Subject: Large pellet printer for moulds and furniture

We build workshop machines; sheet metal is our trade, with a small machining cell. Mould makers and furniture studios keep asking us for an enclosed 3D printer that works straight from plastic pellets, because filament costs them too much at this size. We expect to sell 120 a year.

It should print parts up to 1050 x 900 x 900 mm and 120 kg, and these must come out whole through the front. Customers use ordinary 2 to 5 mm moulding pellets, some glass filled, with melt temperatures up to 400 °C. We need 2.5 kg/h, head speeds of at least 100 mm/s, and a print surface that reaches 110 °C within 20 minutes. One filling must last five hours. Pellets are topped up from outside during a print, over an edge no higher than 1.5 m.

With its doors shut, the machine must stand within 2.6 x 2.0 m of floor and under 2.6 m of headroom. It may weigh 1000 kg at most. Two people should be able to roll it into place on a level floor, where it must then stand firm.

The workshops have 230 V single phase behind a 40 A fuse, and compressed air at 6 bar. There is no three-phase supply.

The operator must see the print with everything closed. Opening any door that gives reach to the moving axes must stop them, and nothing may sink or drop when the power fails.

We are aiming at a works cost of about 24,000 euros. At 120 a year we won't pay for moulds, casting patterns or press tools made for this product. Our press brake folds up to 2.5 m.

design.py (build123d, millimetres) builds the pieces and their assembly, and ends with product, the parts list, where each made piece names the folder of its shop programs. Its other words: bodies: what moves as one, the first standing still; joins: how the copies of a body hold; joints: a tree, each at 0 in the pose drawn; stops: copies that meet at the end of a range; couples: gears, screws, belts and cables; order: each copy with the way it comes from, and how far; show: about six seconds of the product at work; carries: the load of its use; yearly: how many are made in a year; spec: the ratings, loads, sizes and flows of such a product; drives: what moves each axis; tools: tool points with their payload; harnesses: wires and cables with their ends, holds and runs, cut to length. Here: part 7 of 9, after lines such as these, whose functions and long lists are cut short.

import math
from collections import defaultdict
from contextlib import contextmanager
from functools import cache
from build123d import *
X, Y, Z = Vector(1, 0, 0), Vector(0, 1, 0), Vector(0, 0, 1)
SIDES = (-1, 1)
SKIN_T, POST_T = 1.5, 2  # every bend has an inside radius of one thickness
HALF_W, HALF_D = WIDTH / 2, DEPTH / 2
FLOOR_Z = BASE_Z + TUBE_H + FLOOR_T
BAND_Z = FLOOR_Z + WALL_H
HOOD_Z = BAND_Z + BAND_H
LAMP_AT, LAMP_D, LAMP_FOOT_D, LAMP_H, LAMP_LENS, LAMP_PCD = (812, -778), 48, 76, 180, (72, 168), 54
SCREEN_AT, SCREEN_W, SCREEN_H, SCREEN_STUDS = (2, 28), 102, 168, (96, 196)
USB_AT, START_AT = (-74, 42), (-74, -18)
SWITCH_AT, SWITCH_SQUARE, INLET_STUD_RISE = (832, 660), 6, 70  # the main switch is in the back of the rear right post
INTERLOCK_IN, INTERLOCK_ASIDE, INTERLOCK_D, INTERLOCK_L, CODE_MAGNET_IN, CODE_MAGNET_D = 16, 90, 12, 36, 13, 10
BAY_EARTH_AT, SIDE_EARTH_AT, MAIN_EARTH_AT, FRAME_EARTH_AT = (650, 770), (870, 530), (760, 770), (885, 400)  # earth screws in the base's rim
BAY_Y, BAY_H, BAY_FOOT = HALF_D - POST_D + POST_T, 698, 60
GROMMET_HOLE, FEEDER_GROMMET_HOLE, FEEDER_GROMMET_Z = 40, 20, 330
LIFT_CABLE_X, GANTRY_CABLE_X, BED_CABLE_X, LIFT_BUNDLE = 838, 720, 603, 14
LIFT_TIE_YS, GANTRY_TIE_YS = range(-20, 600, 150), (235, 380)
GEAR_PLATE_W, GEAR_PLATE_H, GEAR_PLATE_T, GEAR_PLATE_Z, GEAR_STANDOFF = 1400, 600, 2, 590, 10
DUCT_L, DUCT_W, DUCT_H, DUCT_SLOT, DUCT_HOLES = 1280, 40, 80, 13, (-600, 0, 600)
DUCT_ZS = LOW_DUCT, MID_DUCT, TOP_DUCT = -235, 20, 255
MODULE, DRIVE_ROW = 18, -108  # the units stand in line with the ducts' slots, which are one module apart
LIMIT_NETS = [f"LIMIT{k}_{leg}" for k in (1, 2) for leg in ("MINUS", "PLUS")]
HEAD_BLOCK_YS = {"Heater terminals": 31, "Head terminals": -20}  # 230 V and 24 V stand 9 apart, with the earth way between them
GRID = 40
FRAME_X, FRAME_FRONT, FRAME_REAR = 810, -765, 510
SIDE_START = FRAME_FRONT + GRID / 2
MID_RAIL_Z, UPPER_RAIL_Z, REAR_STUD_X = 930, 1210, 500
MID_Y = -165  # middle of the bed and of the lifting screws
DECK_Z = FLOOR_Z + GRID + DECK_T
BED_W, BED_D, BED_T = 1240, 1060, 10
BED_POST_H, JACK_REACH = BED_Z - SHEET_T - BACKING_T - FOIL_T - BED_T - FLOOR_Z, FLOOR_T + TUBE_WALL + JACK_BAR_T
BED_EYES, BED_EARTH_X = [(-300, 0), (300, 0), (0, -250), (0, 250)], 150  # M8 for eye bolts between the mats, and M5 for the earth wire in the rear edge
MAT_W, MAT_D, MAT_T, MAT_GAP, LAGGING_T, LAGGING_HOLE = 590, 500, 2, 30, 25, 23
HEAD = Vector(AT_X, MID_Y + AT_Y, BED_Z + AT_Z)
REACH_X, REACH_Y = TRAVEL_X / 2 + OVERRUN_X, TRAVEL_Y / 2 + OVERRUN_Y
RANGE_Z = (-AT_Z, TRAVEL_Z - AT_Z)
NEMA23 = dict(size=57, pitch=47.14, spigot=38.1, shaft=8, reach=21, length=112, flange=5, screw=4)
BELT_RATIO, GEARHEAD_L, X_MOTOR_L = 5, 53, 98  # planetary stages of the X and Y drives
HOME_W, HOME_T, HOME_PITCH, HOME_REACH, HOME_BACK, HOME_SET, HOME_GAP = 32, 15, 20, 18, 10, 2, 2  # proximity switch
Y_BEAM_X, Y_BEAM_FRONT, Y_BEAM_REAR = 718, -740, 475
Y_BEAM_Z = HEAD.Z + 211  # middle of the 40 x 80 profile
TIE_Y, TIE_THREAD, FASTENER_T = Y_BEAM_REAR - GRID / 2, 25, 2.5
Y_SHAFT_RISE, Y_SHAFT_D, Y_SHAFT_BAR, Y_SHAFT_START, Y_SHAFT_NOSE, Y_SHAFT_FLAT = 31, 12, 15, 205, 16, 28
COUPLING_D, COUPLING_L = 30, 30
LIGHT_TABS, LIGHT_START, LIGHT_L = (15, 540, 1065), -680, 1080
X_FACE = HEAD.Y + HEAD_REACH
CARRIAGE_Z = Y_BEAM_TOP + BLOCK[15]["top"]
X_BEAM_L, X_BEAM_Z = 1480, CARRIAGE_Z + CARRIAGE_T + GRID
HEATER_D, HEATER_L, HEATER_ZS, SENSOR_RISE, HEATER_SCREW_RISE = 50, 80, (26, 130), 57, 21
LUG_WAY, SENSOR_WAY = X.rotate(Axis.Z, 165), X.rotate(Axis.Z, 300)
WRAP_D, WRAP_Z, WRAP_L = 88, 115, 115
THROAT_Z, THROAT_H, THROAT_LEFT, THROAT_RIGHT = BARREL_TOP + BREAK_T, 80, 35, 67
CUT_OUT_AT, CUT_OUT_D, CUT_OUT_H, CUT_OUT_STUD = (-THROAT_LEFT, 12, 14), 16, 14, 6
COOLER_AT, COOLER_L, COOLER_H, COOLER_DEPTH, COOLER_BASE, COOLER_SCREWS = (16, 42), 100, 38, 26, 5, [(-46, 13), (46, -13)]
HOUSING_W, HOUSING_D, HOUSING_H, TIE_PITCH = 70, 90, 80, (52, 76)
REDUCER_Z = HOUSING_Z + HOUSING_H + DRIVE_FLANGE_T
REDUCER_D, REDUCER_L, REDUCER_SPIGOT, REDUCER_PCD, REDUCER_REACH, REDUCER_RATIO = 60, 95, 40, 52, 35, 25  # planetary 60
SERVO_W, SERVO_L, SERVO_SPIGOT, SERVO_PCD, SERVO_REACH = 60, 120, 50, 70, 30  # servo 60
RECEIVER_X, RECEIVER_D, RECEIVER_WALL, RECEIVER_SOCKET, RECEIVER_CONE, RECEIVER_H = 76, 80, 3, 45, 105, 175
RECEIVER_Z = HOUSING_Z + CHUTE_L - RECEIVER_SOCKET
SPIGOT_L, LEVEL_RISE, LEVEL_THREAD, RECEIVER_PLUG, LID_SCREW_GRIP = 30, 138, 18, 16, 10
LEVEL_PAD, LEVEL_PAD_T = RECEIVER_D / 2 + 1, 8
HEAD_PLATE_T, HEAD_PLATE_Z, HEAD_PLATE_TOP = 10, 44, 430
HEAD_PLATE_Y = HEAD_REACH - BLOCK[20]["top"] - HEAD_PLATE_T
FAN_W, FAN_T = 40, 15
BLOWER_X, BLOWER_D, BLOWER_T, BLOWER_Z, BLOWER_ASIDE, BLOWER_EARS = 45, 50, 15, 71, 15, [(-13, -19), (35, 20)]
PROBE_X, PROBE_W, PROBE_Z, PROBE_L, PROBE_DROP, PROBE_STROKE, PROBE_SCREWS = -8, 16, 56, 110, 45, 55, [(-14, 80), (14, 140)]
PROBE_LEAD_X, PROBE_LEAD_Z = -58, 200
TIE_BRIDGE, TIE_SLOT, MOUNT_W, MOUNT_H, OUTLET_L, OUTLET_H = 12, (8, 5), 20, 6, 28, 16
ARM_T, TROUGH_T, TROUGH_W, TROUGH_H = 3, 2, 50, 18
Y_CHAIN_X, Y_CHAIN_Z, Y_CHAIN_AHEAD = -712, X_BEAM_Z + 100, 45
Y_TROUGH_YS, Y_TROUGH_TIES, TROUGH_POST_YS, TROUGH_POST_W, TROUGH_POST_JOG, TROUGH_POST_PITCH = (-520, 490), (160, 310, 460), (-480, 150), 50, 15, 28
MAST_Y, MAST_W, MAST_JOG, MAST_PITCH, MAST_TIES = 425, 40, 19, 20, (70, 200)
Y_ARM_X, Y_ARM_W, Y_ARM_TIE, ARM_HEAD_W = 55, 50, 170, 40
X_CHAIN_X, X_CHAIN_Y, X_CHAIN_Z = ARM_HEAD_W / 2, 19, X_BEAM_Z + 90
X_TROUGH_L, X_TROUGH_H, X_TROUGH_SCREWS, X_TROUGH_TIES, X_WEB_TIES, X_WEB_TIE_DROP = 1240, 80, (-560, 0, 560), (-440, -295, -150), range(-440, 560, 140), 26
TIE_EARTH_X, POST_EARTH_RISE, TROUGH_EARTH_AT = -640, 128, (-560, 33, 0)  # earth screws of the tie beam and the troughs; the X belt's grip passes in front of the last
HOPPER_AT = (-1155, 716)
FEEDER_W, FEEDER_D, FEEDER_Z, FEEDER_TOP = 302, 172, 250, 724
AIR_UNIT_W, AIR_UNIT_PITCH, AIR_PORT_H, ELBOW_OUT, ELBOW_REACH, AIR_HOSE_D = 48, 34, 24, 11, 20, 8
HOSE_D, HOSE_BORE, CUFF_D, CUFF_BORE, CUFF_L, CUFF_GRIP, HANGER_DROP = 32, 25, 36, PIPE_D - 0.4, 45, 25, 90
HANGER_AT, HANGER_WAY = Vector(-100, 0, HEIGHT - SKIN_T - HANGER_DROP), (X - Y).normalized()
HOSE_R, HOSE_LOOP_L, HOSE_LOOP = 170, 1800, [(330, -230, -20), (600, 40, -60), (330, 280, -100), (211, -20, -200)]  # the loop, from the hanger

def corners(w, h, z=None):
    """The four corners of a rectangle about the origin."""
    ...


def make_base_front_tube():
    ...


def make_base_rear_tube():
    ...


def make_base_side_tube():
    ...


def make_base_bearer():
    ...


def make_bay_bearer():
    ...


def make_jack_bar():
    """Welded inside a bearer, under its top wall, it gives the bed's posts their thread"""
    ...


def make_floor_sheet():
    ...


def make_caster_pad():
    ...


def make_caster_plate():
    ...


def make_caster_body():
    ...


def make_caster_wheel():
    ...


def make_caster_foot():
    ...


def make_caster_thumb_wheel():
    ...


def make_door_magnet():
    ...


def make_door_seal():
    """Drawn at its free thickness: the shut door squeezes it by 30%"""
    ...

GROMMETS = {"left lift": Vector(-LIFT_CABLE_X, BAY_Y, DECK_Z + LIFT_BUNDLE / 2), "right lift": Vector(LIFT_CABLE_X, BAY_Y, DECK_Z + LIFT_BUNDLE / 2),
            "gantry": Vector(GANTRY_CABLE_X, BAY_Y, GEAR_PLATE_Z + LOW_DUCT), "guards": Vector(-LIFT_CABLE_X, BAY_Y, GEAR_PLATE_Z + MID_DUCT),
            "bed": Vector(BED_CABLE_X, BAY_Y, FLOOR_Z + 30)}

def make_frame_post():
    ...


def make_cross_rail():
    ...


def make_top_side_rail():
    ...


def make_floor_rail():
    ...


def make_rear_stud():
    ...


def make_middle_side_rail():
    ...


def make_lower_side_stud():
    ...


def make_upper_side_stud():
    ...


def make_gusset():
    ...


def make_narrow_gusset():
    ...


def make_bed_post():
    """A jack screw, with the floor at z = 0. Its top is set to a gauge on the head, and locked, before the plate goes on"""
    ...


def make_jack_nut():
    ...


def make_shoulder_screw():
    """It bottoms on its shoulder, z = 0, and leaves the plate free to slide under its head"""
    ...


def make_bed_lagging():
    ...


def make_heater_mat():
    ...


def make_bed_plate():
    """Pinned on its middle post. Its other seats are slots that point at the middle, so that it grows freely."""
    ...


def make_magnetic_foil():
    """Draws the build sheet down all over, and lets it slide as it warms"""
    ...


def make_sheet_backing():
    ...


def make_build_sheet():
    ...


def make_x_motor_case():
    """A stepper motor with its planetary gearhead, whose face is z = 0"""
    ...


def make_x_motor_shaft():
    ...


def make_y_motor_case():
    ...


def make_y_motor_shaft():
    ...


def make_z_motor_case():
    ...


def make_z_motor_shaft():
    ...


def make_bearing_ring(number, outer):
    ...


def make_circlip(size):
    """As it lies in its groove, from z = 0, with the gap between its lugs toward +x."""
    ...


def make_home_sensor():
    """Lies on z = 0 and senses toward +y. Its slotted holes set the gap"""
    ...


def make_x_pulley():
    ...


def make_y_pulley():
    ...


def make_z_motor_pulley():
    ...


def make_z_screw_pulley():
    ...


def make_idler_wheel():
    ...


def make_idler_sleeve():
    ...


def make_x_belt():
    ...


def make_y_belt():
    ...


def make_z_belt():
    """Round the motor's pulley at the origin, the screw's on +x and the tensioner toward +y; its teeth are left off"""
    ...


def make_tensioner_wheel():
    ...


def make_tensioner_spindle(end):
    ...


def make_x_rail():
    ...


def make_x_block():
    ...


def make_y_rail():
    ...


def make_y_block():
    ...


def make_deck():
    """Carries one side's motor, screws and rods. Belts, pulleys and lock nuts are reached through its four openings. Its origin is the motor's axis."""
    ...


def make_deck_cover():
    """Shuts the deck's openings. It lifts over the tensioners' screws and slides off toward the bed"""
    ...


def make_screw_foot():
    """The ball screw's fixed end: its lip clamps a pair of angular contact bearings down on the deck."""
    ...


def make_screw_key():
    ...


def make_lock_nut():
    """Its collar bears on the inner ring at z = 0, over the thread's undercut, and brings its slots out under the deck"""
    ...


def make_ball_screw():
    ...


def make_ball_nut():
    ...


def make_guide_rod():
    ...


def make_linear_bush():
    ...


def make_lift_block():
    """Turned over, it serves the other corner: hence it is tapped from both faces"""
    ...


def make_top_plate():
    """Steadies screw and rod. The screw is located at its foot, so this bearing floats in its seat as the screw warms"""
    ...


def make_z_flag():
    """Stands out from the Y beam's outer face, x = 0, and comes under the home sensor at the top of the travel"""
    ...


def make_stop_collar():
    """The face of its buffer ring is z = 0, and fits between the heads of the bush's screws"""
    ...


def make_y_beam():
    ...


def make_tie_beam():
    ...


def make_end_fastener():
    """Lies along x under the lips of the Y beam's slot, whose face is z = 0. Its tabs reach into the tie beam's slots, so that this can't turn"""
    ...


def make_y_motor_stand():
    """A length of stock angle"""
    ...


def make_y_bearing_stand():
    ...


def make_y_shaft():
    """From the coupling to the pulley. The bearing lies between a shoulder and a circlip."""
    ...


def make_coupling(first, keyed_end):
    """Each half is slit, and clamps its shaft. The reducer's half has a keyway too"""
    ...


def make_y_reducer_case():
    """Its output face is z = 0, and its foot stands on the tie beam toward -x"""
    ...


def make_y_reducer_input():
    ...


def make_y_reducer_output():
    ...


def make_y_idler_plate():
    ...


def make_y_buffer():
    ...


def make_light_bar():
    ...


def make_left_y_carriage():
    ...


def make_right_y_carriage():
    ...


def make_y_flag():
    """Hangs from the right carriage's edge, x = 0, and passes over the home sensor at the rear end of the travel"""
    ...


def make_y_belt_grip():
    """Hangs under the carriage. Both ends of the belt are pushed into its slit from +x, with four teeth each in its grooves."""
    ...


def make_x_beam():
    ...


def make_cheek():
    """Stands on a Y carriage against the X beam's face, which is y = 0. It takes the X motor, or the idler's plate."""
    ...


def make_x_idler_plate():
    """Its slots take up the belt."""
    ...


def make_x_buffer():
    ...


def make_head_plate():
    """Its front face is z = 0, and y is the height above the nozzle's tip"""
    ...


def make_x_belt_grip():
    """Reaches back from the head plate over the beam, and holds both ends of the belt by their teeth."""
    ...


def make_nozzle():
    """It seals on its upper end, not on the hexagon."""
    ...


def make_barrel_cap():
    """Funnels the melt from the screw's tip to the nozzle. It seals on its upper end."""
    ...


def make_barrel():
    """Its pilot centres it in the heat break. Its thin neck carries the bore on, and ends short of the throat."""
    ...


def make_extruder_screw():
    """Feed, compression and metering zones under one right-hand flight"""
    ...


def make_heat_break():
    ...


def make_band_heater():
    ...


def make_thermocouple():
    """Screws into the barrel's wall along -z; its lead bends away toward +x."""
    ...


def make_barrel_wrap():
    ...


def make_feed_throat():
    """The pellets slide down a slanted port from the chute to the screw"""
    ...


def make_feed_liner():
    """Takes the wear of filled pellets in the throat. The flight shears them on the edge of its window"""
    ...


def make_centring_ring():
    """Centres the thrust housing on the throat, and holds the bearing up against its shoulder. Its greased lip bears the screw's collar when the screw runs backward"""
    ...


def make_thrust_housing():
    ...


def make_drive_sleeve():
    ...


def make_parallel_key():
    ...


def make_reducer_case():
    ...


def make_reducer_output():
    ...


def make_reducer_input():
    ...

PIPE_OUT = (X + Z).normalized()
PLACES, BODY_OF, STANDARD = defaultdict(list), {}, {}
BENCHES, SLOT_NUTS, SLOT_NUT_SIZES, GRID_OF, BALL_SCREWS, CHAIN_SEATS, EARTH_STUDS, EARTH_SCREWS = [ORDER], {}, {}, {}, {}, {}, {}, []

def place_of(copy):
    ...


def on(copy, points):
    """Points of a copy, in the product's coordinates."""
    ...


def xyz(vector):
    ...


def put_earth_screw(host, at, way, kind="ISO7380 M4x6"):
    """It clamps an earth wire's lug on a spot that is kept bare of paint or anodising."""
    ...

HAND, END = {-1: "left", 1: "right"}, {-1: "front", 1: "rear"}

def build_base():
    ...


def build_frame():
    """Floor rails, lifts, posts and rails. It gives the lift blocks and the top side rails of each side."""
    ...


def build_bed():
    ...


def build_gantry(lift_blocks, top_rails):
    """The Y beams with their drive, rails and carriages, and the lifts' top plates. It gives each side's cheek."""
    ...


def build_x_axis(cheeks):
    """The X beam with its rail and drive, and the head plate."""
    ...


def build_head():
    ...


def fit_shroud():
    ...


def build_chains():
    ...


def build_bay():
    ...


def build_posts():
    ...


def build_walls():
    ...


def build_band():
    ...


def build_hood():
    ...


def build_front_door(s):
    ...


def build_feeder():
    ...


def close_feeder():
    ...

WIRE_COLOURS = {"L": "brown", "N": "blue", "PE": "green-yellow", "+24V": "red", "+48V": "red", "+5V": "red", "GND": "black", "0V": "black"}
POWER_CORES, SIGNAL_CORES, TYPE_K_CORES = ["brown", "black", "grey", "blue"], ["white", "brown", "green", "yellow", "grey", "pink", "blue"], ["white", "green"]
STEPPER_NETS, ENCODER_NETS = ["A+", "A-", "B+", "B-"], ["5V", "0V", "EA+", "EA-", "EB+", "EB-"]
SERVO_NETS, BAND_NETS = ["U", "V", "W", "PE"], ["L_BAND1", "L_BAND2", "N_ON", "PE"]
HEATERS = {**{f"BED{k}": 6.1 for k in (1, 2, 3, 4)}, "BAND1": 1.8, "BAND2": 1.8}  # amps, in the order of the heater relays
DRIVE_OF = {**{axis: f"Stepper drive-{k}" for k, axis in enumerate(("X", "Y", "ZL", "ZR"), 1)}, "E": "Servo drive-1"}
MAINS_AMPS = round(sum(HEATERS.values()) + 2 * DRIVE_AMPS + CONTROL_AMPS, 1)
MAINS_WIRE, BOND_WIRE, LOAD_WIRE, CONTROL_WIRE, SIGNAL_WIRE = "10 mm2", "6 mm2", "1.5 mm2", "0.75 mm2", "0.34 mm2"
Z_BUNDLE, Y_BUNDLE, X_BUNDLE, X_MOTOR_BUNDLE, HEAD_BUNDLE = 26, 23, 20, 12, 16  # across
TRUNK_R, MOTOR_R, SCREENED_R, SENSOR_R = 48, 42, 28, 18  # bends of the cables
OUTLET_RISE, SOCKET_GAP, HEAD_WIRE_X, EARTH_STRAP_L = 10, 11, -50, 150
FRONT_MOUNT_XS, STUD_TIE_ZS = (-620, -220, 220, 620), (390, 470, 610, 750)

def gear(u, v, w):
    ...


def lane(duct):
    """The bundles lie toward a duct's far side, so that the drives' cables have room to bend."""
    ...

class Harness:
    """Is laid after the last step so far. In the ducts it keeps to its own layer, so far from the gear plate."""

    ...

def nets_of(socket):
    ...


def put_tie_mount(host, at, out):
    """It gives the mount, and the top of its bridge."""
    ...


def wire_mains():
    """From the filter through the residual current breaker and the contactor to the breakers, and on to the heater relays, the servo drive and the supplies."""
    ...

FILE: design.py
def wire_control():
    h = Harness("Drive power", 36)
    h.link(-4)
    for aside, axes in zip(SIDES, (("ZL", "X"), ("ZR", "Y"))):
        plugs = [h.terminals(f"{axis} drive", DRIVE_OF[axis], MID_DUCT, -0.5, "pluggable 5.08 2") for axis in axes]
        h.wire(["+48V", "0V"], LOAD_WIRE, 5, h.terminals(f"supply {axes[0]}", "Drive supply-1", TOP_DUCT, aside), *plugs)
    h = Harness("Control", 52)
    h.link(10)
    relay, coil = h.terminals("relay", "Safety relay-1", TOP_DUCT, by="pluggable 3.81 8"), h.terminals("contactor", "Contactor-1", TOP_DUCT, 1)
    h.wire(nets_of("supply"), CONTROL_WIRE, 4.5, h.terminals("24 V to board", "Control supply-1", TOP_DUCT, 1), h.socket("supply", MID_DUCT, 12))
    supply = h.terminals("24 V to relay", "Control supply-1", TOP_DUCT)
    h.wire(nets_of("supply"), CONTROL_WIRE, 0.4, supply, relay)
    h.wire(["GND"], CONTROL_WIRE, 0.3, supply, coil)
    h.wire(["COIL", "MIRROR_OUT", "MIRROR_BACK"], CONTROL_WIRE, 0.3, relay, coil)
    h.wire(nets_of("safety relay"), SIGNAL_WIRE, 0.01, relay, h.socket("safety relay", MID_DUCT))
    outputs = h.socket("heater relays", MID_DUCT)
    inputs = [h.terminals(f"{heater} relay", f"Heater relay-{k}", TOP_DUCT) for k, heater in enumerate(HEATERS, 1)]
    h.wire(["+24V"], SIGNAL_WIRE, 0.1, outputs, *inputs[::-1])
    for heater, each in zip(HEATERS, inputs):
        h.wire([heater], SIGNAL_WIRE, 0.02, outputs, each)
    for axis, drive in DRIVE_OF.items():
        signals = h.terminals(f"{axis} signals", drive, MID_DUCT, 0.5, "pluggable 3.81 5", SCREENED_R)
        h.cable(nets_of(f"drive {axis}"), "0.14 screened cable", 0.02, h.socket(f"drive {axis}", MID_DUCT, radius=SCREENED_R), signals)
    h = Harness("Safe torque off", 68)
    relay = h.terminals("relay", "Safety relay-1", MID_DUCT, -1, "pluggable 3.81 5")
    *axes, screw = [h.terminals(f"{axis} drive", drive, MID_DUCT, -0.5, "pluggable 3.81 3") for axis, drive in DRIVE_OF.items()]
    h.wire(["STO_A", "STO_B", "GND"], SIGNAL_WIRE, 0.08, relay, *axes[::-1])
    h.wire(["SCREW_STO_A", "SCREW_STO_B", "GND"], SIGNAL_WIRE, 0.02, relay, screw)


def wire_inlet():
    """The supply cable, the main switch, the filter, and the earths of the base and the inlet's post."""
    h = Harness("Inlet")
    terminals, base = h.ways("earth terminals", "Terminal strip", 1, 3, -1, 30), h.lug("base", EARTH_SCREWS[0], -Y)
    [root], earth = on("Mains gland-1", [(0, 0, -25)]), h.spot[terminals]
    [line], level = on("Mains filter-1", [(0, -63, 30)]), GEAR_PLATE_Z + LOW_DUCT + 33
    supply, strip = h.end("supply", None, "open", *on("Mains gland-1", [(0, 0, 78)]), -X), h.end("strip", None, "strip", root, -X)
    switch = [h.end(name, "Main switch-1", "ferrule", *on("Main switch-1", [at]), out, row, pitch=MODULE)
              for name, at, out, row in (("switch in", (0, -32, -50), -Z, X), ("switch out", (0, 10, -62), -Y, Z))]
    mains_filter = h.end("filter", "Mains filter-1", "ferrule", line, -Z, X, pitch=12)
    post = h.end("post", EARTH_STUDS["Inlet tray-1"], "ring M6", *on("Inlet tray-1", [(0, INLET_STUD_RISE, 0)]), -Z, -X)
    h.run(supply, strip, radius=TRUNK_R)
    first, second, third = h.fork(root - X * 26), h.fork((MAIN_EARTH_AT[0], root.Y, root.Z)), h.fork((line.X, line.Y, level))
    riser = h.fork(h.spot[first] + Z * 50)
    h.run(strip, first, second, (GEAR_PLATE_W / 2, root.Y, level), (DUCT_L / 2, line.Y, level), third, (earth.X, earth.Y, level), terminals, cover="sleeve")
    h.run(switch[0], h.spot[switch[0]] - Z * 40, h.spot[riser] + Z * 80, riser, first, cover="sleeve")
    h.run(post, h.spot[post] - (10, 0, 18), riser)
    h.run(switch[1], *[(x, root.Y - 10, h.spot[switch[1]].Z) for x in (SWITCH_AT[0], MAIN_EARTH_AT[0])], second, cover="sleeve")
    h.run(base, (MAIN_EARTH_AT[0], root.Y, FLOOR_Z + 4), second)
    h.run(mains_filter, third, cover="sleeve")
    h.cables.append({"kind": "3x10 cable", "d": 17.8, "from": supply, "to": strip,
                     "cores": [[net, h.pin(supply, net), h.pin(strip, net), WIRE_COLOURS[net.partition("_")[0]], MAINS_AMPS * (net != "PE")] for net in ("L_IN", "N_IN", "PE")]})
    h.wire(["L_IN", "N_IN"], MAINS_WIRE, MAINS_AMPS, strip, switch[0])
    h.wire(["L_MAIN", "N_MAIN"], MAINS_WIRE, MAINS_AMPS, switch[1], mains_filter)
    for each in (strip, base, post):
        h.wire(["PE"], MAINS_WIRE, 0, terminals, each)


def wire_bed():
    """The mats' leads gather in the well of the lagging, leave by its channel, and cross the rear rail in a conduit. The thermistors' leads lie beside them in a sleeve."""
    under, grommet = FLOOR_Z + BED_POST_H, GROMMETS["bed"]
    screw = put_earth_screw("Bed plate-1", *on("Bed plate-1", [(BED_EARTH_X, BED_D / 2, BED_T / 2)]), Y, "ISO7380 M5x8")
    power, sensors = Harness("Bed heaters", 16), Harness("Bed sensors", 25)
    ways = {way: power.strip(way, way + 1, LOW_DUCT) for way in (11, 13, 15, 17)}
    for h, (x, y), rise, lying, aside, slot, cover in ((power, (55, 25), 9, 9, 6, -34, "conduit 13"), (sensors, (35, 45), 20, 3, -10, -33, "sleeve")):
        z, gap, over, turn = FLOOR_Z + rise, BED_CABLE_X + aside, FLOOR_Z + GRID + 9, MID_Y + BED_D / 2 + 35 - aside
        forks = {s: h.fork((x, MID_Y + s * y, z)) for s in SIDES}
        for k, (sx, sy) in enumerate(corners(2, 2), 1):
            mat = h.end(f"mat {k}", f"Heater mat-{k}", "lead", (sx * x, MID_Y + sy * y, under - MAT_T), -Z)
            h.run(mat, *[(-x, MID_Y + sy * y, z)] * (sx < 0), forks[sy])
            if h is power:
                for net, way in ((f"L_BED{k}", 15), ("N_ON", 11)):
                    h.wire([net], "1 mm2 silicone", HEATERS[f"BED{k}"], mat, ways[way + 2 * (k > 2)])
            else:
                h.wire(nets_of(f"thermistor {k}"), "AWG24 PTFE", 0.001, mat, h.socket(f"thermistor {k}", LOW_DUCT))
        start, branch, stop = h.fork((x, MID_Y + 60, z)), h.fork((BED_EARTH_X + 60, turn, FLOOR_Z + lying)), h.fork(grommet + (aside, 4, 0))
        h.run(*forks.values(), start)
        tapes = [h.hold("tape", (*q, FLOOR_Z + lying), by="tape", on="Floor sheet-1") for q in ((x, (MID_Y + turn) / 2), (x + 50, turn), (gap / 2, turn), (gap - 100, turn))]
        h.run(start, tapes[0], (x, turn, FLOOR_Z + lying), tapes[1], branch, *tapes[2:], (gap, turn, FLOOR_Z + lying),
              (gap, FRAME_REAR - 45, over), (gap, FRAME_REAR + 30, over), grommet + (aside, -30, 0), stop, cover=cover)
        h.run(stop, gear(slot * MODULE, grommet.Z - GEAR_PLATE_Z, h.layer), h.tap(LOW_DUCT, slot))
        if h is power:
            lug = h.lug("plate", screw, X)
            h.run(lug, h.spot[lug] + (15, 4, 0), branch)
            h.wire(["PE"], "1.5 mm2 silicone", 0, lug, h.strip(4, 4, LOW_DUCT))


def wire_lifts():
    for k, (s, axis, layer, slot) in enumerate([(-1, "ZL", 50, 26), (1, "ZR", 36, 25)], 1):
        h = Harness(f"{HAND[s].title()} lift", layer)
        grommet, mouth = GROMMETS[f"{HAND[s]} lift"], h.duct_end(LOW_DUCT, s)
        leads = h.lead("motor", f"Z motor case-{k}", (s * 25, -55, -14), X * s)
        ties = [h.tie(f"Deck-{k}", (grommet.X, y, grommet.Z)) for y in LIFT_TIE_YS]
        start, fork = h.spot[mouth], h.fork(h.spot[ties[0]] - Y * 25)
        h.run(leads, (grommet.X, h.spot[leads].Y, grommet.Z), fork, *ties, (grommet.X, start.Y, grommet.Z), (s * GANTRY_CABLE_X, start.Y, grommet.Z), start + X * s * 35, mouth,
              radius=TRUNK_R + 6, cover="ties")
        limit = h.lead("lower limit", f"Home sensor-{2 * k}", (0, -HOME_BACK, HOME_T / 2), -Y)
        knee, stud = h.spot[limit] - Z * 25, h.tie(f"Lower side stud-{k}", (s * (FRAME_X + GRID / 4 + 3), MID_Y - 12, DECK_Z + 70))
        h.run(limit, knee, knee - Y * 45, (h.spot[stud].X + s * 4, knee.Y - 45, knee.Z - 35), h.spot[stud] + Z * 40, stud,
              h.spot[stud] - Z * 25, (grommet.X + s * 12, MID_Y + 40, grommet.Z + 14), fork, radius=SENSOR_R)
        h.motor(axis, [leads], STEPPER_NETS, "1.5 screened cable", 6)
        board, nets = h.socket(f"lift {axis}", LOW_DUCT, slot, SENSOR_R), nets_of(f"lift {axis}")
        h.cable(nets[:2], "0.34 cable", 0.4, board, leads)
        h.cable(nets[2:], "0.34 cable", 0.02, board, limit, ["brown", "blue", "black"])


def head_terminals(h, group, side):
    """A group of ways on the head's terminal blocks: the gantry's cables enter above, and the head's own wires below."""
    block, first, last = {"heaters": ("Heater terminals", 1, 4), "24 V": ("Head terminals", 1, 8 - side), "type K": ("Head terminals", 10, 17)}[group]
    return h.ways(group, block, first, last, side, -HEAD_WIRE_X - HOUSING_W / 2)


def wire_gantry():
    """Cables through the three chains to the motors' plugs and the head's terminals. The home sensors and lights share one cable as far as a splice under the tie beam."""
    mounts = [put_tie_mount("Y beam-2", (Y_BEAM_X, y, Y_BEAM_Z - GRID), -Z) for y in (280, 350)]
    head_mount, head_bridge = put_tie_mount("Reducer case-1", HEAD + (-SERVO_W / 2, 0, REDUCER_Z + REDUCER_L - MOUNT_W / 2 - 1), -X)
    deck_mount, deck_bridge = put_tie_mount("Deck-2", (FRAME_X, MID_Y + 160, DECK_Z), Z)
    beam_mount, beam_bridge = put_tie_mount("X beam-1", (X_TROUGH_L / 2, X_FACE + GRID, X_BEAM_Z - GRID / 2), Y)
    earth_screws = [put_earth_screw("Tie beam-1", (TIE_EARTH_X, TIE_Y - GRID / 2, Y_BEAM_Z - GRID / 2), -Y),
                    put_earth_screw("Trough post-2", *on("Trough post-2", [(-TROUGH_POST_JOG - ARM_T, 0, POST_EARTH_RISE)]), -X),
                    put_earth_screw("X trough-1", *on("X trough-1", [TROUGH_EARTH_AT]), Z)]
    h = Harness("Gantry", 65)
    lugs = [h.lug(*each) for each in zip(("tie beam", "Y trough", "X trough"), earth_screws, (-Z, Z, -X))]
    z_in, z_out = h.chain("z axis", Y_BEAM_Z - MID_RAIL_Z - GRID / 4 + RANGE_Z[1], Z_BUNDLE)
    y_in, y_out = h.chain("y axis", REACH_Y, Y_BUNDLE)
    x_in, x_out = h.chain("x axis", REACH_X, X_BUNDLE)
    at, outlet = h.spot, NEMA23["size"] / 2 + OUTLET_RISE

    # Out of the bay, along the right deck and up the stud's rear edge to the Z chain
    mouth, grommet, low = h.duct_end(LOW_DUCT, 1), GROMMETS["gantry"], DECK_Z + Z_BUNDLE / 2
    ties = [h.tie("Deck-2", (grommet.X, y, low)) for y in GANTRY_TIE_YS[::-1]]
    h.run(mouth, (grommet.X, at[mouth].Y, grommet.Z), grommet - Y * 110, at[ties[0]] + Y * 40, *ties, radius=TRUNK_R, cover="ties")
    foot = h.tie(deck_mount, deck_bridge + Z * (Z_BUNDLE / 2))
    stud = [h.tie("Lower side stud-2", (FRAME_X, MID_Y + (GRID + Z_BUNDLE) / 2, z)) for z in STUD_TIE_ZS]
    h.run(ties[-1], at[ties[-1]] + (0, -60, 5), at[foot] + Y * 45, foot, (FRAME_X, at[stud[0]].Y, at[foot].Z), *stud, at[stud[-1]] + Z * 45, at[z_in] - Z * 45, z_in,
          radius=2 * TRUNK_R, cover="ties")

    # Under the right Y beam and the tie beam, and up into the Y trough
    under, clips = Y_BEAM_Z - GRID - Z_BUNDLE / 2, [h.tie(mount, bridge - Z * (Z_BUNDLE / 2)) for mount, bridge in mounts]
    right, middle, left = h.fork((Y_BEAM_X, 390, under - MOUNT_H)), h.fork((260, TIE_Y, under)), h.fork((-620, TIE_Y, under))
    ties = [h.tie("Tie beam-1", (x, TIE_Y, under)) for x in range(580, -600, -145)]
    trough = [h.tie("Y trough-1", *on("Y trough-1", [(0, y, Y_BUNDLE / 2)])) for y in Y_TROUGH_TIES[::-1]]
    mast = [h.tie("Cable mast-1", *on("Cable mast-1", [(-MAST_JOG - ARM_T - Y_BUNDLE / 2, 0, z)])) for z in MAST_TIES]
    dip, branch = at[z_out] - Z * 70, h.fork((at[trough[1]] + at[trough[2]]) / 2)
    h.run(z_out, dip, (Y_BEAM_X, dip.Y + 80, dip.Z), at[clips[0]] - Y * 25, *clips, right, (Y_BEAM_X, TIE_Y, under), *ties[:3], middle, *ties[3:], left,
          at[left] - X * 15, (at[mast[0]].X, MAST_Y, under - 10), *mast, at[mast[-1]] + Z * 60, at[trough[0]] + Y * 35, *trough[:2], branch, trough[2], y_in, radius=TRUNK_R, cover="ties")
    h.run(lugs[0], (at[lugs[0]].X, at[lugs[0]].Y - 4, under), left)
    h.run(lugs[1], (at[lugs[1]].X - 4, at[lugs[1]].Y, at[branch].Z + 14), at[branch] + (-18, 8, 14), branch)
    y_motor, meet = h.plugs("Y motor", "Y motor case-1", (0, outlet, (OUTLET_L - NEMA23["length"]) / 2), Z, X)
    h.run(meet, at[meet] + X * 20, (180, at[meet].Y, under), middle, radius=MOTOR_R)
    splice = h.end("splice", None, "splice", at[right] + (-70, 30, 0), -X, body="gantry")
    h.run(right, (at[right].X, at[splice].Y, at[splice].Z), splice, radius=SCREENED_R)
    y_home = h.lead("Y home", "Home sensor-5", (0, -HOME_BACK, HOME_T / 2), -Y)
    lights = [h.lead(f"{HAND[s]} light", f"Light bar-{k}", (-s * (LIGHT_L / 2 - 10), -5, 3), -Y) for k, s in enumerate(SIDES, 1)]
    for unit, fork in zip((y_home, *lights), (right, left, right)):
        h.run(unit, (at[unit].X, at[unit].Y, at[fork].Z), fork, radius=SENSOR_R)

    # Down the Y tow arm into the X trough, and along the trough's web to the X motor
    arm = h.tie("Y tow arm-1", *on("Y tow arm-1", [(Y_ARM_X, Y_ARM_TIE, ARM_T + Y_BUNDLE / 2)]))
    fork = h.fork(at[arm] + X * 30)
    trough = [h.tie("X trough-1", *on("X trough-1", [(x, X_CHAIN_Y, X_BUNDLE / 2)])) for x in X_TROUGH_TIES]
    web = [h.tie("X trough-1", *on("X trough-1", [(x, GRID + TROUGH_T + X_MOTOR_BUNDLE / 2, -X_WEB_TIE_DROP)])) for x in X_WEB_TIES]
    h.run(y_out, (Y_CHAIN_X, at[arm].Y, at[y_out].Z), (Y_CHAIN_X, at[arm].Y, at[arm].Z), arm, fork, at[fork] + X * 40, at[trough[0]] - X * 40, *trough, x_in, radius=TRUNK_R, cover="ties")
    h.run(lugs[2], (at[fork].X, at[lugs[2]].Y, at[lugs[2]].Z + 3), fork)
    x_motor, meet = h.plugs("X motor", "X motor case-1", (outlet, 0, (OUTLET_L - X_MOTOR_L) / 2 - GEARHEAD_L), Z, Y)
    x_home, last = h.lead("X home", "Home sensor-6", (0, -HOME_BACK, HOME_T / 2), -Y), h.fork(at[web[-1]] + X * 40)
    h.run(fork, (at[fork].X + 40, at[last].Y + 3, at[fork].Z - 10), at[web[0]] - X * 50, *web, last, (at[meet].X, at[last].Y + 3, at[meet].Z), meet, radius=MOTOR_R)
    below, tie = CARRIAGE_Z - 2, h.tie(beam_mount, beam_bridge + Y * 2.5)
    h.run(x_home, (at[x_home].X, at[x_home].Y, below), (at[tie].X, at[tie].Y, below), tie, (at[tie].X, at[tie].Y, at[last].Z), last, radius=SENSOR_R)

    # Forward from the X chain to the screw motor, and down to the head's terminals
    fork = h.fork(at[x_out] - (MOTOR_R, MOTOR_R, 2))
    h.run(x_out, (at[fork].X, at[x_out].Y, at[fork].Z), fork, radius=MOTOR_R)
    servo, _ = h.plugs("screw motor", "Screw motor case-1", (-SERVO_W / 2 - OUTLET_RISE, -10, -SERVO_L / 2), -Y, Z, fork)
    groups = {name: head_terminals(h, name, 1) for name in ("type K", "24 V", "heaters")}
    tie = h.tie(head_mount, head_bridge - X * (HEAD_BUNDLE / 2))
    spread = h.run(fork, at[fork] + (-8, -35, -12), at[tie] + Z * 25, tie, h.fork(at[tie] - Z * 18), radius=SCREENED_R)
    for group in groups.values():
        h.run(spread, at[spread] - Z * 15, at[group] + Z * 40, group, radius=SCREENED_R)

    for axis, motor in (("X", x_motor), ("Y", y_motor)):
        h.motor(axis, motor, STEPPER_NETS, "0.75 screened robot cable", 4.2)
    h.motor("E", servo, SERVO_NETS, "0.75 screened robot cable", 2.8)
    ways = h.strip(5, 9, LOW_DUCT, SCREENED_R)
    h.wire(["PE"], "2.5 mm2 flex", 0, ways, *lugs)
    h.cable(BAND_NETS, "1 robot cable", 3.6, ways, groups["heaters"], POWER_CORES)
    limiter = h.terminals("limiter", "Temperature limiter-1", LOW_DUCT, by="pluggable 3.81 4", radius=SCREENED_R)
    h.cable(LIMIT_NETS, "0.22 screened type K robot cable", 0, limiter, groups["type K"], TYPE_K_CORES * 2)
    h.cable(nets_of("head"), "0.34 robot cable", 0.5, h.socket("head", LOW_DUCT, radius=SCREENED_R), groups["24 V"])
    for name in ("thermocouple 1", "thermocouple 2"):
        h.cable(nets_of(name), "0.22 screened type K robot cable", 0, h.socket(name, LOW_DUCT, radius=SCREENED_R), groups["type K"], TYPE_K_CORES)
    h.cable(nets_of("gantry"), "0.34 robot cable", 0.9, h.socket("gantry", LOW_DUCT, 24, SCREENED_R), splice)
    for sensor, net in ((x_home, "X_HOME"), (y_home, "Y_HOME")):
        h.cable(["+24V", "GND", net], "0.34 robot cable", 0.02, splice, sensor, ["brown", "blue", "black"])
    for light in lights:
        h.cable(["+24V", "LIGHT"], "0.34 cable", 0.45, splice, light)


def wire_head():
    """From the terminal block down the left side of the shroud."""
    def spot(x, y, z):
        return HEAD + (x, y, z)

    h = Harness("Barrel heaters")
    block, y = head_terminals(h, "heaters", -1), HEAD_BLOCK_YS["Heater terminals"]
    limit = h.lead("cut-out", "Thermal cut-out-1", (CUT_OUT_D / 2, 0, CUT_OUT_H - 4), X)
    above = h.run(block, h.fork(spot(HEAD_WIRE_X, y, THROAT_Z + THROAT_H / 2)), cover="sleeve")
    h.run(limit, (h.spot[limit].X, h.spot[limit].Y, h.spot[above].Z), above)
    for k in (2, 1):
        band = h.lead(f"band {k}", f"Band heater-{k}", LUG_WAY * 29 + Z * (HEATER_L - 2), Z)
        level = WRAP_Z + WRAP_L + 4 if k == 2 else WRAP_Z - 4
        fork = h.fork(spot(HEAD_WIRE_X, y, level))
        h.run(band, HEAD + LUG_WAY * 29 + Z * level, HEAD + LUG_WAY * 48 + Z * level, fork)
        above = h.run(above, fork, cover="sleeve")
        for nets, *ends in (([f"L_BAND{k}"], block, limit), ([f"L_LIMITED{k}"], limit, band), (["N_ON", "PE"], block, band)):
            h.wire(nets, "1 mm2 PTFE", HEATERS[f"BAND{k}"], *ends)

    h = Harness("Barrel sensors")
    block = above = head_terminals(h, "type K", -1)
    for k in (2, 1):
        sensor = h.lead(f"sensor {k}", f"Thermocouple-{k}", (24, 0, 22), X)
        knee = h.spot[sensor] + Z * 12
        fork = h.fork((h.spot[block].X, h.spot[block].Y, knee.Z))
        h.run(sensor, knee, knee + SENSOR_WAY * 16, (HEAD.X - 25, HEAD.Y - 52, knee.Z), fork, cover="twisted")
        above = h.run(above, fork, cover="sleeve")
        h.wire(nets_of(f"thermocouple {k}") + LIMIT_NETS[2 * k - 2:2 * k], "AWG24 PTFE", 0, block, sensor)

    h = Harness("Head fans and sensors")
    block = head_terminals(h, "24 V", -1)
    high, middle, low = (h.fork(spot(PROBE_LEAD_X, h.spot[block].Y - HEAD.Y, z)) for z in (THROAT_Z + COOLER_AT[1] + 8, PROBE_LEAD_Z, WRAP_Z - 6))
    h.run(block, h.spot[block] - Z * 15, high, middle, low)
    fan = h.lead("throat fans", "Throat cooler-1", (-FAN_W, 8, COOLER_DEPTH + FAN_T / 2), -X)
    h.run(fan, (h.spot[high].X, h.spot[fan].Y, h.spot[fan].Z), high)
    gauge = h.end("level sensor", "Level sensor-1", "lead", spot(RECEIVER_X - LEVEL_THREAD / 2, LEVEL_PAD + 30, RECEIVER_Z + LEVEL_RISE), -X)
    arm = h.tie("X tow arm-1", *on("X tow arm-1", [(0, ARM_T + 2, 60)]))
    h.run(gauge, (HEAD.X, h.spot[arm].Y, h.spot[gauge].Z), arm, h.spot[arm] - Z * 30, spot(-62, 65, 450), spot(-62, 15, 430), spot(-62, 15, 330), high, cover="sleeve")
    probe = h.end("probe", "Probe case-1", "JST GH 4", *on("Probe case-1", [(0, 0, PROBE_Z + PROBE_L)]), Z, X)
    h.run(probe, (h.spot[probe].X, h.spot[probe].Y, h.spot[middle].Z), spot(PROBE_LEAD_X, HEAD_PLATE_Y + HEAD_PLATE_T + PROBE_W / 2, PROBE_LEAD_Z), middle, cover="sleeve")
    blowers = [h.lead(f"{HAND[s]} blower", f"Blower-{k}", (BLOWER_T / 2, BLOWER_ASIDE, BLOWER_D / 2), Z) for k, s in enumerate(SIDES, 1)]
    behind = [spot(x, HEAD_PLATE_Y - 5, WRAP_Z - 6) for x in (BLOWER_X, HEAD_WIRE_X - 10)]
    for blower, way in zip(blowers, ([], behind)):
        h.run(blower, (h.spot[blower].X, h.spot[blower].Y, h.spot[low].Z), *way, low, cover="sleeve")
    for unit, nets in ((fan, ["THROAT_FAN"]), (gauge, ["GND", "RECEIVER_LEVEL"]), (probe, ["GND", "PROBE", "PROBE_DOWN"]), *((blower, ["BLOWER"]) for blower in blowers)):
        h.wire(["+24V", *nets], "AWG26 PTFE", 0.15, block, unit)


def wire_feeder():
    mounts = [put_tie_mount("Bulkhead-1", (-780, BAY_Y + SKIN_T, GEAR_PLATE_Z + lane(LOW_DUCT)), Y),
              *[put_tie_mount("Feeder back-1", (-1000, HOPPER_AT[1] + FEEDER_D / 2 - POST_T, z), -Y) for z in (385, 600)]]
    h = Harness("Feeder", 25)
    board, mouth, hole = h.socket("feeder", LOW_DUCT), h.duct_end(LOW_DUCT, -1), Vector(-HALF_W, HOPPER_AT[1], FEEDER_GROMMET_Z)
    valve, gauge = h.lead("valve", "Air valve-1", (15, 45, AIR_PORT_H), X), h.lead("level sensor", "Level sensor-2", (0, 0, 40), Z)
    bay, low, high = (h.tie(mount, bridge + Plane(place_of(mount)).z_dir * 2.5) for mount, bridge in mounts)
    at, splice = h.spot, h.end("splice", None, "splice", h.spot[low] + Z * 90, Z)
    h.run(mouth, at[mouth] - X * 70, at[bay] + X * 35, bay, at[bay] - X * 25, hole + X * 60, hole - X * 40, (at[low].X, at[low].Y, hole.Z + 20), low, splice, cover="sleeve")
    h.wire(nets_of("feeder"), SIGNAL_WIRE, 0.25, board, splice)
    for unit, ties, nets in ((valve, [], nets_of("feeder")[:2]), (gauge, [high], nets_of("feeder")[2:])):
        h.run(unit, at[unit] + X * 25, (at[low].X, at[low].Y, at[unit].Z), *ties, splice, cover="sleeve")
        h.wire(nets, SIGNAL_WIRE, 0.25, splice, unit)
    for name, elbows, length in (("Air to valve", ("Air elbow-3", "Air elbow-2"), 90), ("Air to jet", ("Air elbow-1", "Jet elbow-1"), 145)):
        h = Harness(name)
        a, b = (h.end(side, elbow, "fitting", *on(elbow, [(ELBOW_REACH, 0, ELBOW_OUT)]), Plane(place_of(elbow)).x_dir) for side, elbow in zip(("in", "out"), elbows))
        h.runs.append([a, length, b])
        h.cables.append({"kind": "PU hose 8x5", "d": AIR_HOSE_D, "from": a, "to": b})


def wire_guards(mounts):
    """Up the rear left post and round the top rails: door switches, Z home sensors, lamp and panel. The doors and the stop button have a two-channel loop each."""
    h = Harness("Guards and panel", 70)
    at, out, rail, over = h.spot, FRAME_X + GRID / 2 + 5, BAND_Z - GRID / 2, BAND_Z + MOUNT_H + 5
    relay, lamp, panel = h.terminals("relay", "Safety relay-1", MID_DUCT, by="pluggable 3.81 10"), h.socket("lamp", MID_DUCT), h.socket("panel", MID_DUCT)
    doors = [h.end(f"door {k}", f"Interlock switch-{k}", "M8 4", *on(f"Interlock switch-{k}", [(0, 0, INTERLOCK_L)]), Z, keyed="marker sleeve") for k in (3, 4, 1, 2, 5, 6)]
    forks = [h.fork((math.copysign(out, at[door].X), at[door].Y, rail) if abs(at[door].X) > out else (at[door].X, FRAME_FRONT, over)) for door in doors]
    for door, fork in zip(doors, forks):
        h.run(door, at[door] + Z * 14, (at[fork].X, at[fork].Y, at[door].Z + 14), fork, cover="sleeve")
    homes, sides = {}, {}
    for k, (s, axis) in enumerate(zip(SIDES, ("ZL", "ZR")), 1):
        sensor, homes[s] = h.lead(f"{axis} sensor", f"Home sensor-{2 * k - 1}", (0, -HOME_BACK, HOME_T / 2), -Y), h.fork((s * out, MID_Y - 100, rail))
        knee = at[sensor] + Z * 12
        h.run(sensor, knee, knee - Y * 100, (s * out, MID_Y - 100, knee.Z), homes[s], cover="sleeve")
        h.wire(nets_of(f"home {axis}"), SIGNAL_WIRE, 0.02, h.socket(f"home {axis}", MID_DUCT, 23 + k), sensor)
        sides[s] = [h.tie(f"Top side rail-{k}", (s * out - 2 * (s > 0), y, rail)) for y in (400, 150, 0, -300, -520)[2 * (s > 0):]]
    mouth, grommet = h.duct_end(MID_DUCT, -1), GROMMETS["guards"]
    post = [h.tie("Frame post-2", (-out, FRAME_REAR, z)) for z in (660, 1060, 1320, 1500)]
    front = [h.tie(mount, bridge + Z * 5) for mount, bridge in mounts]
    nook = h.fork((FRAME_X - GRID / 2 - 6, SIDE_START + 6, over))
    halt = h.fork((40, FRAME_FRONT, over))  # under the stop button
    h.run(mouth, (grommet.X, at[mouth].Y, grommet.Z), (-out, FRAME_REAR, grommet.Z), *post, (-out, FRAME_REAR, rail), *sides[-1][:2], forks[0], sides[-1][2], forks[1], homes[-1], *sides[-1][3:],
          (-out, SIDE_START + 40, rail), (-out, FRAME_FRONT, over), *front[:2], forks[2], halt, forks[3], *front[2:], at[front[3]] + X * 120, nook,
          (out, at[nook].Y, over), (out, SIDE_START + 50, rail), *sides[1][:0:-1], homes[1], forks[4], sides[1][0], forks[5], cover="braid")
    beacon = h.end("signal lamp", "Lamp base-1", "M8 4", (*LAMP_AT, HOOD_Z), -Z)
    h.run(beacon, at[beacon] - Z * 150, nook, cover="sleeve")
    screen = h.end("screen", "Touch screen-1", "JST XH 4", *on("Touch screen-1", [(-38, 70, -16)]), Y, Z)
    start, stop = (h.end(name, copy, "ferrule", *on(copy, [(11, 0, z)]), X, Z, pitch=3) for name, copy, z in (("start", "Start button-1", -30), ("stop", "Stop switch-1", -38)))
    above = nook
    for unit in (screen, start):
        fork = h.fork((at[nook].X, FRAME_FRONT, at[unit].Z + 20))
        h.run(above, *[at[nook] - Z * 130, (at[nook].X, FRAME_FRONT, over - 150)] * (above == nook), fork, cover="braid")
        above = h.run(unit, at[unit] + Vector(h.ends[unit]["out"]) * 18, fork)
    h.run(stop, at[stop] + X * 18, halt)
    h.wire(nets_of("lamp"), SIGNAL_WIRE, 0.15, lamp, beacon)
    h.wire(["SCREEN_TX", "SCREEN_RX"], SIGNAL_WIRE, 0.01, panel, screen)
    h.wire(["START_LIGHT", "START"], SIGNAL_WIRE, 0.02, panel, start)
    h.wire(["+24V", "GND"], SIGNAL_WIRE, 0.25, panel, start, screen)
    h.wire(["RESET_OUT", "RESET_BACK"], SIGNAL_WIRE, 0.02, relay, start)
    for name, loop in (("GUARD", [relay, *doors, relay]), ("STOP", [relay, stop, relay])):
        for k, pair in enumerate(zip(loop, loop[1:])):
            h.wire([f"{name}_A{k}", f"{name}_B{k}"], SIGNAL_WIRE, 0.03, *pair)

    h = Harness("USB")
    port, host = h.lead("socket", "USB socket-1", (0, 0, -30), -Z), h.end("screen", "Touch screen-1", "JST PH 4", *on("Touch screen-1", [(-44, USB_AT[1] - SCREEN_AT[1], -16)]), Y, Z)
    h.run(port, h.spot[port] + Y * 15, (h.spot[host].X, h.spot[port].Y + 15, h.spot[host].Z), host, cover="twisted")
    h.wire(["+5V", "D-", "D+", "GND"], "AWG26", 0.5, port, host)


def wire_fan():
    h = Harness("Bay fan", 62)
    fan, mouth = h.lead("fan", "Filter fan-1", (-55, 55, -45), -Z), h.duct_end(TOP_DUCT, 1)
    h.link(20)
    h.run(mouth, h.spot[mouth] + X * 60, h.spot[fan] - X * 60, fan, cover="sleeve")
    h.wire(nets_of("filter fan"), SIGNAL_WIRE, 0.25, h.socket("filter fan", MID_DUCT), fan)


def wire_frame():
    screw = put_earth_screw("Floor rail-3", (FRAME_X + GRID / 2, FRAME_EARTH_AT[1] - 90, FLOOR_Z + GRID / 2), X)
    h = Harness("Earth strap, frame")
    base, rail = h.lug("base", EARTH_SCREWS[1], -Y.rotate(Axis.X, -25)), h.lug("frame", screw, Y)  # the first lug's barrel is bent up
    h.run(base, h.spot[base] + (0, -15, 9), h.spot[rail] + (3, 15, 0), rail)
    h.wire(["PE"], BOND_WIRE, 0, base, rail)


def wire_leaves():
    """An earth strap from each leaf and door of the sides and the bay to the nearest earth screw in the base."""
    for stud in (stud for stud in EARTH_STUDS.values() if BODY_OF[stud] != "frame"):
        h, place = Harness(f"Earth strap, {BODY_OF[stud]}"), Plane(place_of(stud)).offset(SKIN_T)
        base = h.lug("base", min(EARTH_SCREWS[2:], key=lambda screw: (place_of(screw).position - place.origin).length), -place.z_dir)
        leaf = h.end("leaf", stud, "ring M6", place.origin, -Z, place.z_dir)
        h.runs.append([base, EARTH_STRAP_L, leaf])
        h.wire(["PE"], "4 mm2 flex", 0, base, leaf)


def hang_hose():
    """The pellet hose rises from the feed pipe to the middle of the roof, and loops from there to the head."""
    h = Harness("Pellet hose")
    cuffs = enumerate(map(Plane, PLACES["Hose cuff"]), 1)
    head, pipe = (h.end(f"cuff {k}", f"Hose cuff-{k}", "fitting", cuff.offset(CUFF_L - CUFF_GRIP).origin, cuff.z_dir) for k, cuff in cuffs)
    eye = h.hold("eye", HANGER_AT, by=f"Grommet-{len(PLACES['Grommet'])}", along=xyz(HANGER_WAY))
    h.run(pipe, h.spot[pipe] + PIPE_OUT * HOSE_R, HANGER_AT - HANGER_WAY * 2 * HOSE_R, eye, radius=HOSE_R)
    h.runs.append([eye, HOSE_LOOP_L, *[xyz(HANGER_AT + q) for q in HOSE_LOOP], head])
    h.cables.append({"kind": f"PU hose {HOSE_D}x{HOSE_BORE} antistatic grey", "d": HOSE_D, "from": pipe, "to": head})


build_base()
frame_parts = build_frame()
wire_frame()
build_bed()
build_x_axis(build_gantry(*frame_parts))
build_head()
build_chains()
wire_head()
build_bay()
wire_mains()
wire_control()
wire_bed()
wire_lifts()
wire_gantry()
fit_shroud()
build_posts()
wire_inlet()
wire_fan()
build_feeder()
wire_feeder()
close_feeder()
build_walls()
wire_leaves()
front_mounts = [put_tie_mount("Cross rail-6", (x, FRAME_FRONT, BAND_Z), Z) for x in FRONT_MOUNT_XS]
build_band()
wire_guards(front_mounts)
build_hood()
hang_hose()
for side in SIDES:
    build_front_door(side)


def placed(piece, shape):
    return [place * shape for place in PLACES[piece]]


if __name__ == "__main__":
    assembly = Compound(children=[
        *placed("Base front tube", make_base_front_tube()),  # Base front tube
        *placed("Base side tube", make_base_side_tube()),  # Base side tube
        *placed("Base rear tube", make_base_rear_tube()),  # Base rear tube
        *placed("Base bearer", make_base_bearer()),  # Base bearer
        *placed("Jack bar", make_jack_bar()),  # Jack bar
        *placed("Bay bearer", make_bay_bearer()),  # Bay bearer
        *placed("Caster pad", make_caster_pad()),  # Caster pad

        *placed("Floor sheet", make_floor_sheet()),  # Floor sheet
        *placed("Caster plate", make_caster_plate()),  # Caster plate
        *placed("Caster wheel", make_caster_wheel()),  # Caster wheel
        *placed("Caster body", make_caster_body()),  # Caster body
        *placed("Caster foot", make_caster_foot()),  # Caster foot
        *placed("Caster thumb wheel", make_caster_thumb_wheel()),  # Caster thumb wheel
        *placed("Floor rail", make_floor_rail()),  # Floor rail
        *placed("Cross rail", make_cross_rail()),  # Cross rail
        *placed("Deck", make_deck()),  # Deck
        *placed("Z motor case", make_z_motor_case()),  # Z motor case
        *placed("Z motor shaft", make_z_motor_shaft()),  # Z motor shaft
        *placed("Z motor pulley", make_z_motor_pulley()),  # Z motor pulley
        *placed("Ball screw", make_ball_screw()),  # Ball screw
        *placed("Ball nut", make_ball_nut()),  # Ball nut
        *placed("Screw foot", make_screw_foot()),  # Screw foot
        *placed("Bearing 7002 pair inner ring", make_bearing_ring("7002 pair", False)),  # Bearing 7002 pair inner ring
        *placed("Bearing 7002 pair outer ring", make_bearing_ring("7002 pair", True)),  # Bearing 7002 pair outer ring
        *placed("Lock nut", make_lock_nut()),  # Lock nut
        *placed("Screw key", make_screw_key()),  # Screw key
        *placed("Z screw pulley", make_z_screw_pulley()),  # Z screw pulley
        *placed("Tensioner wheel", make_tensioner_wheel()),  # Tensioner wheel
        *placed("Front tensioner spindle", make_tensioner_spindle(-1)),  # Front tensioner spindle
        *placed("Z belt", make_z_belt()),  # Z belt
        *placed("Guide rod", make_guide_rod()),  # Guide rod
        *placed("Stop collar", make_stop_collar()),  # Stop collar
        *placed("Lift block", make_lift_block()),  # Lift block
        *placed("Linear bush", make_linear_bush()),  # Linear bush
        *placed("Rear tensioner spindle", make_tensioner_spindle(1)),  # Rear tensioner spindle
        *placed("Deck cover", make_deck_cover()),  # Deck cover
        *placed("Frame post", make_frame_post()),  # Frame post
        *placed("Rear stud", make_rear_stud()),  # Rear stud
        *placed("Gusset", make_gusset()),  # Gusset
        *placed("Lower side stud", make_lower_side_stud()),  # Lower side stud
        *placed("Middle side rail", make_middle_side_rail()),  # Middle side rail
        *placed("Upper side stud", make_upper_side_stud()),  # Upper side stud
        *placed("Top side rail", make_top_side_rail()),  # Top side rail
        *placed("Home sensor", make_home_sensor()),  # Home sensor
        *placed("Narrow gusset", make_narrow_gusset()),  # Narrow gusset
        *placed("Door magnet", make_door_magnet()),  # Door magnet
        *placed("Door seal", make_door_seal()),  # Door seal
        *placed("Bed post", make_bed_post()),  # Bed post
        *placed("Jack nut", make_jack_nut()),  # Jack nut
        *placed("Bed lagging", make_bed_lagging()),  # Bed lagging
        *placed("Bed plate", make_bed_plate()),  # Bed plate
        *placed("Magnetic foil", make_magnetic_foil()),  # Magnetic foil
        *placed("Heater mat", make_heater_mat()),  # Heater mat
        *placed("Shoulder screw", make_shoulder_screw()),  # Shoulder screw
        *placed("Sheet backing", make_sheet_backing()),  # Sheet backing
        *placed("Build sheet", make_build_sheet()),  # Build sheet
        *placed("Y beam", make_y_beam()),  # Y beam
        *placed("Z flag", make_z_flag()),  # Z flag
        *placed("Tie beam", make_tie_beam()),  # Tie beam
        *placed("Y motor stand", make_y_motor_stand()),  # Y motor stand
        *placed("Y motor case", make_y_motor_case()),  # Y motor case
        *placed("Y motor shaft", make_y_motor_shaft()),  # Y motor shaft
        *placed("Motor coupling", make_coupling(NEMA23["shaft"], keyed_end=COUPLING_L)),  # Motor coupling
        *placed("Y reducer case", make_y_reducer_case()),  # Y reducer case
        *placed("Y reducer input", make_y_reducer_input()),  # Y reducer input
        *placed("Y reducer output", make_y_reducer_output()),  # Y reducer output
        *placed("Shaft coupling", make_coupling(Y_SHAFT_D, keyed_end=0)),  # Shaft coupling
        *placed("Y bearing stand", make_y_bearing_stand()),  # Y bearing stand
        *placed("Y shaft", make_y_shaft()),  # Y shaft
        *placed("Bearing 6001 inner ring", make_bearing_ring("6001", outer=False)),  # Bearing 6001 inner ring
        *placed("Bearing 6001 outer ring", make_bearing_ring("6001", outer=True)),  # Bearing 6001 outer ring
        *placed("Circlip 28", make_circlip(28)),  # Circlip 28
        *placed("Circlip 12", make_circlip(12)),  # Circlip 12
        *placed("Y pulley", make_y_pulley()),  # Y pulley
        *placed("End fastener", make_end_fastener()),  # End fastener
        *placed("Y rail", make_y_rail()),  # Y rail
        *placed("Y block", make_y_block()),  # Y block
        *placed("Y buffer", make_y_buffer()),  # Y buffer
        *placed("Light bar", make_light_bar()),  # Light bar
        *placed("Y idler plate", make_y_idler_plate()),  # Y idler plate
        *placed("Idler wheel", make_idler_wheel()),  # Idler wheel
        *placed("Idler sleeve", make_idler_sleeve()),  # Idler sleeve
        *placed("Left Y carriage", make_left_y_carriage()),  # Left Y carriage
        *placed("Cheek", make_cheek()),  # Cheek
        *placed("Y belt grip", make_y_belt_grip()),  # Y belt grip
        *placed("Y belt", make_y_belt()),  # Y belt
        *placed("Right Y carriage", make_right_y_carriage()),  # Right Y carriage
        *placed("Y flag", make_y_flag()),  # Y flag
        *placed("Top plate", make_top_plate()),  # Top plate
        *placed("Bearing 6002 inner ring", make_bearing_ring("6002", outer=False)),  # Bearing 6002 inner ring
        *placed("Bearing 6002 outer ring", make_bearing_ring("6002", outer=True)),  # Bearing 6002 outer ring
        *placed("X beam", make_x_beam()),  # X beam
        *placed("X rail", make_x_rail()),  # X rail
        *placed("X block", make_x_block()),  # X block
        *placed("X buffer", make_x_buffer()),  # X buffer
        *placed("X motor case", make_x_motor_case()),  # X motor case
        *placed("X motor shaft", make_x_motor_shaft()),  # X motor shaft
        *placed("X idler plate", make_x_idler_plate()),  # X idler plate
        *placed("X pulley", make_x_pulley()),  # X pulley
        *placed("Head plate", make_head_plate()),  # Head plate
        *placed("X belt grip", make_x_belt_grip()),  # X belt grip
        *placed("X belt", make_x_belt()),  # X belt
        *placed("Feed throat", make_feed_throat()),  # Feed throat
        *placed("Feed liner", make_feed_liner()),  # Feed liner
        *placed("Heat break", make_heat_break()),  # Heat break
        *placed("Barrel", make_barrel()),  # Barrel
        *placed("Barrel cap", make_barrel_cap()),  # Barrel cap
        *placed("Nozzle", make_nozzle()),  # Nozzle
        *placed("Band heater", make_band_heater()),  # Band heater
        *placed("Thermocouple", make_thermocouple()),  # Thermocouple
        *placed("Barrel wrap", make_barrel_wrap()),  # Barrel wrap
        *placed("Centring ring", make_centring_ring()),  # Centring ring
        *placed("Extruder screw", make_extruder_screw()),  # Extruder screw
        *placed("Thrust housing", make_thrust_housing()),  # Thrust housing
        *placed("Bearing 7204 inner ring", make_bearing_ring("7204", outer=False)),  # Bearing 7204 inner ring
        *placed("Bearing 7204 outer ring", make_bearing_ring("7204", outer=True)),  # Bearing 7204 outer ring
        *placed("Parallel key", make_parallel_key()),  # Parallel key
        *placed("Drive sleeve", make_drive_sleeve()),  # Drive sleeve
        *placed("Reducer case", make_reducer_case()),  # Reducer case
        *placed("Reducer output", make_reducer_output()),  # Reducer output
        *placed("Reducer input", make_reducer_input()),  # Reducer input
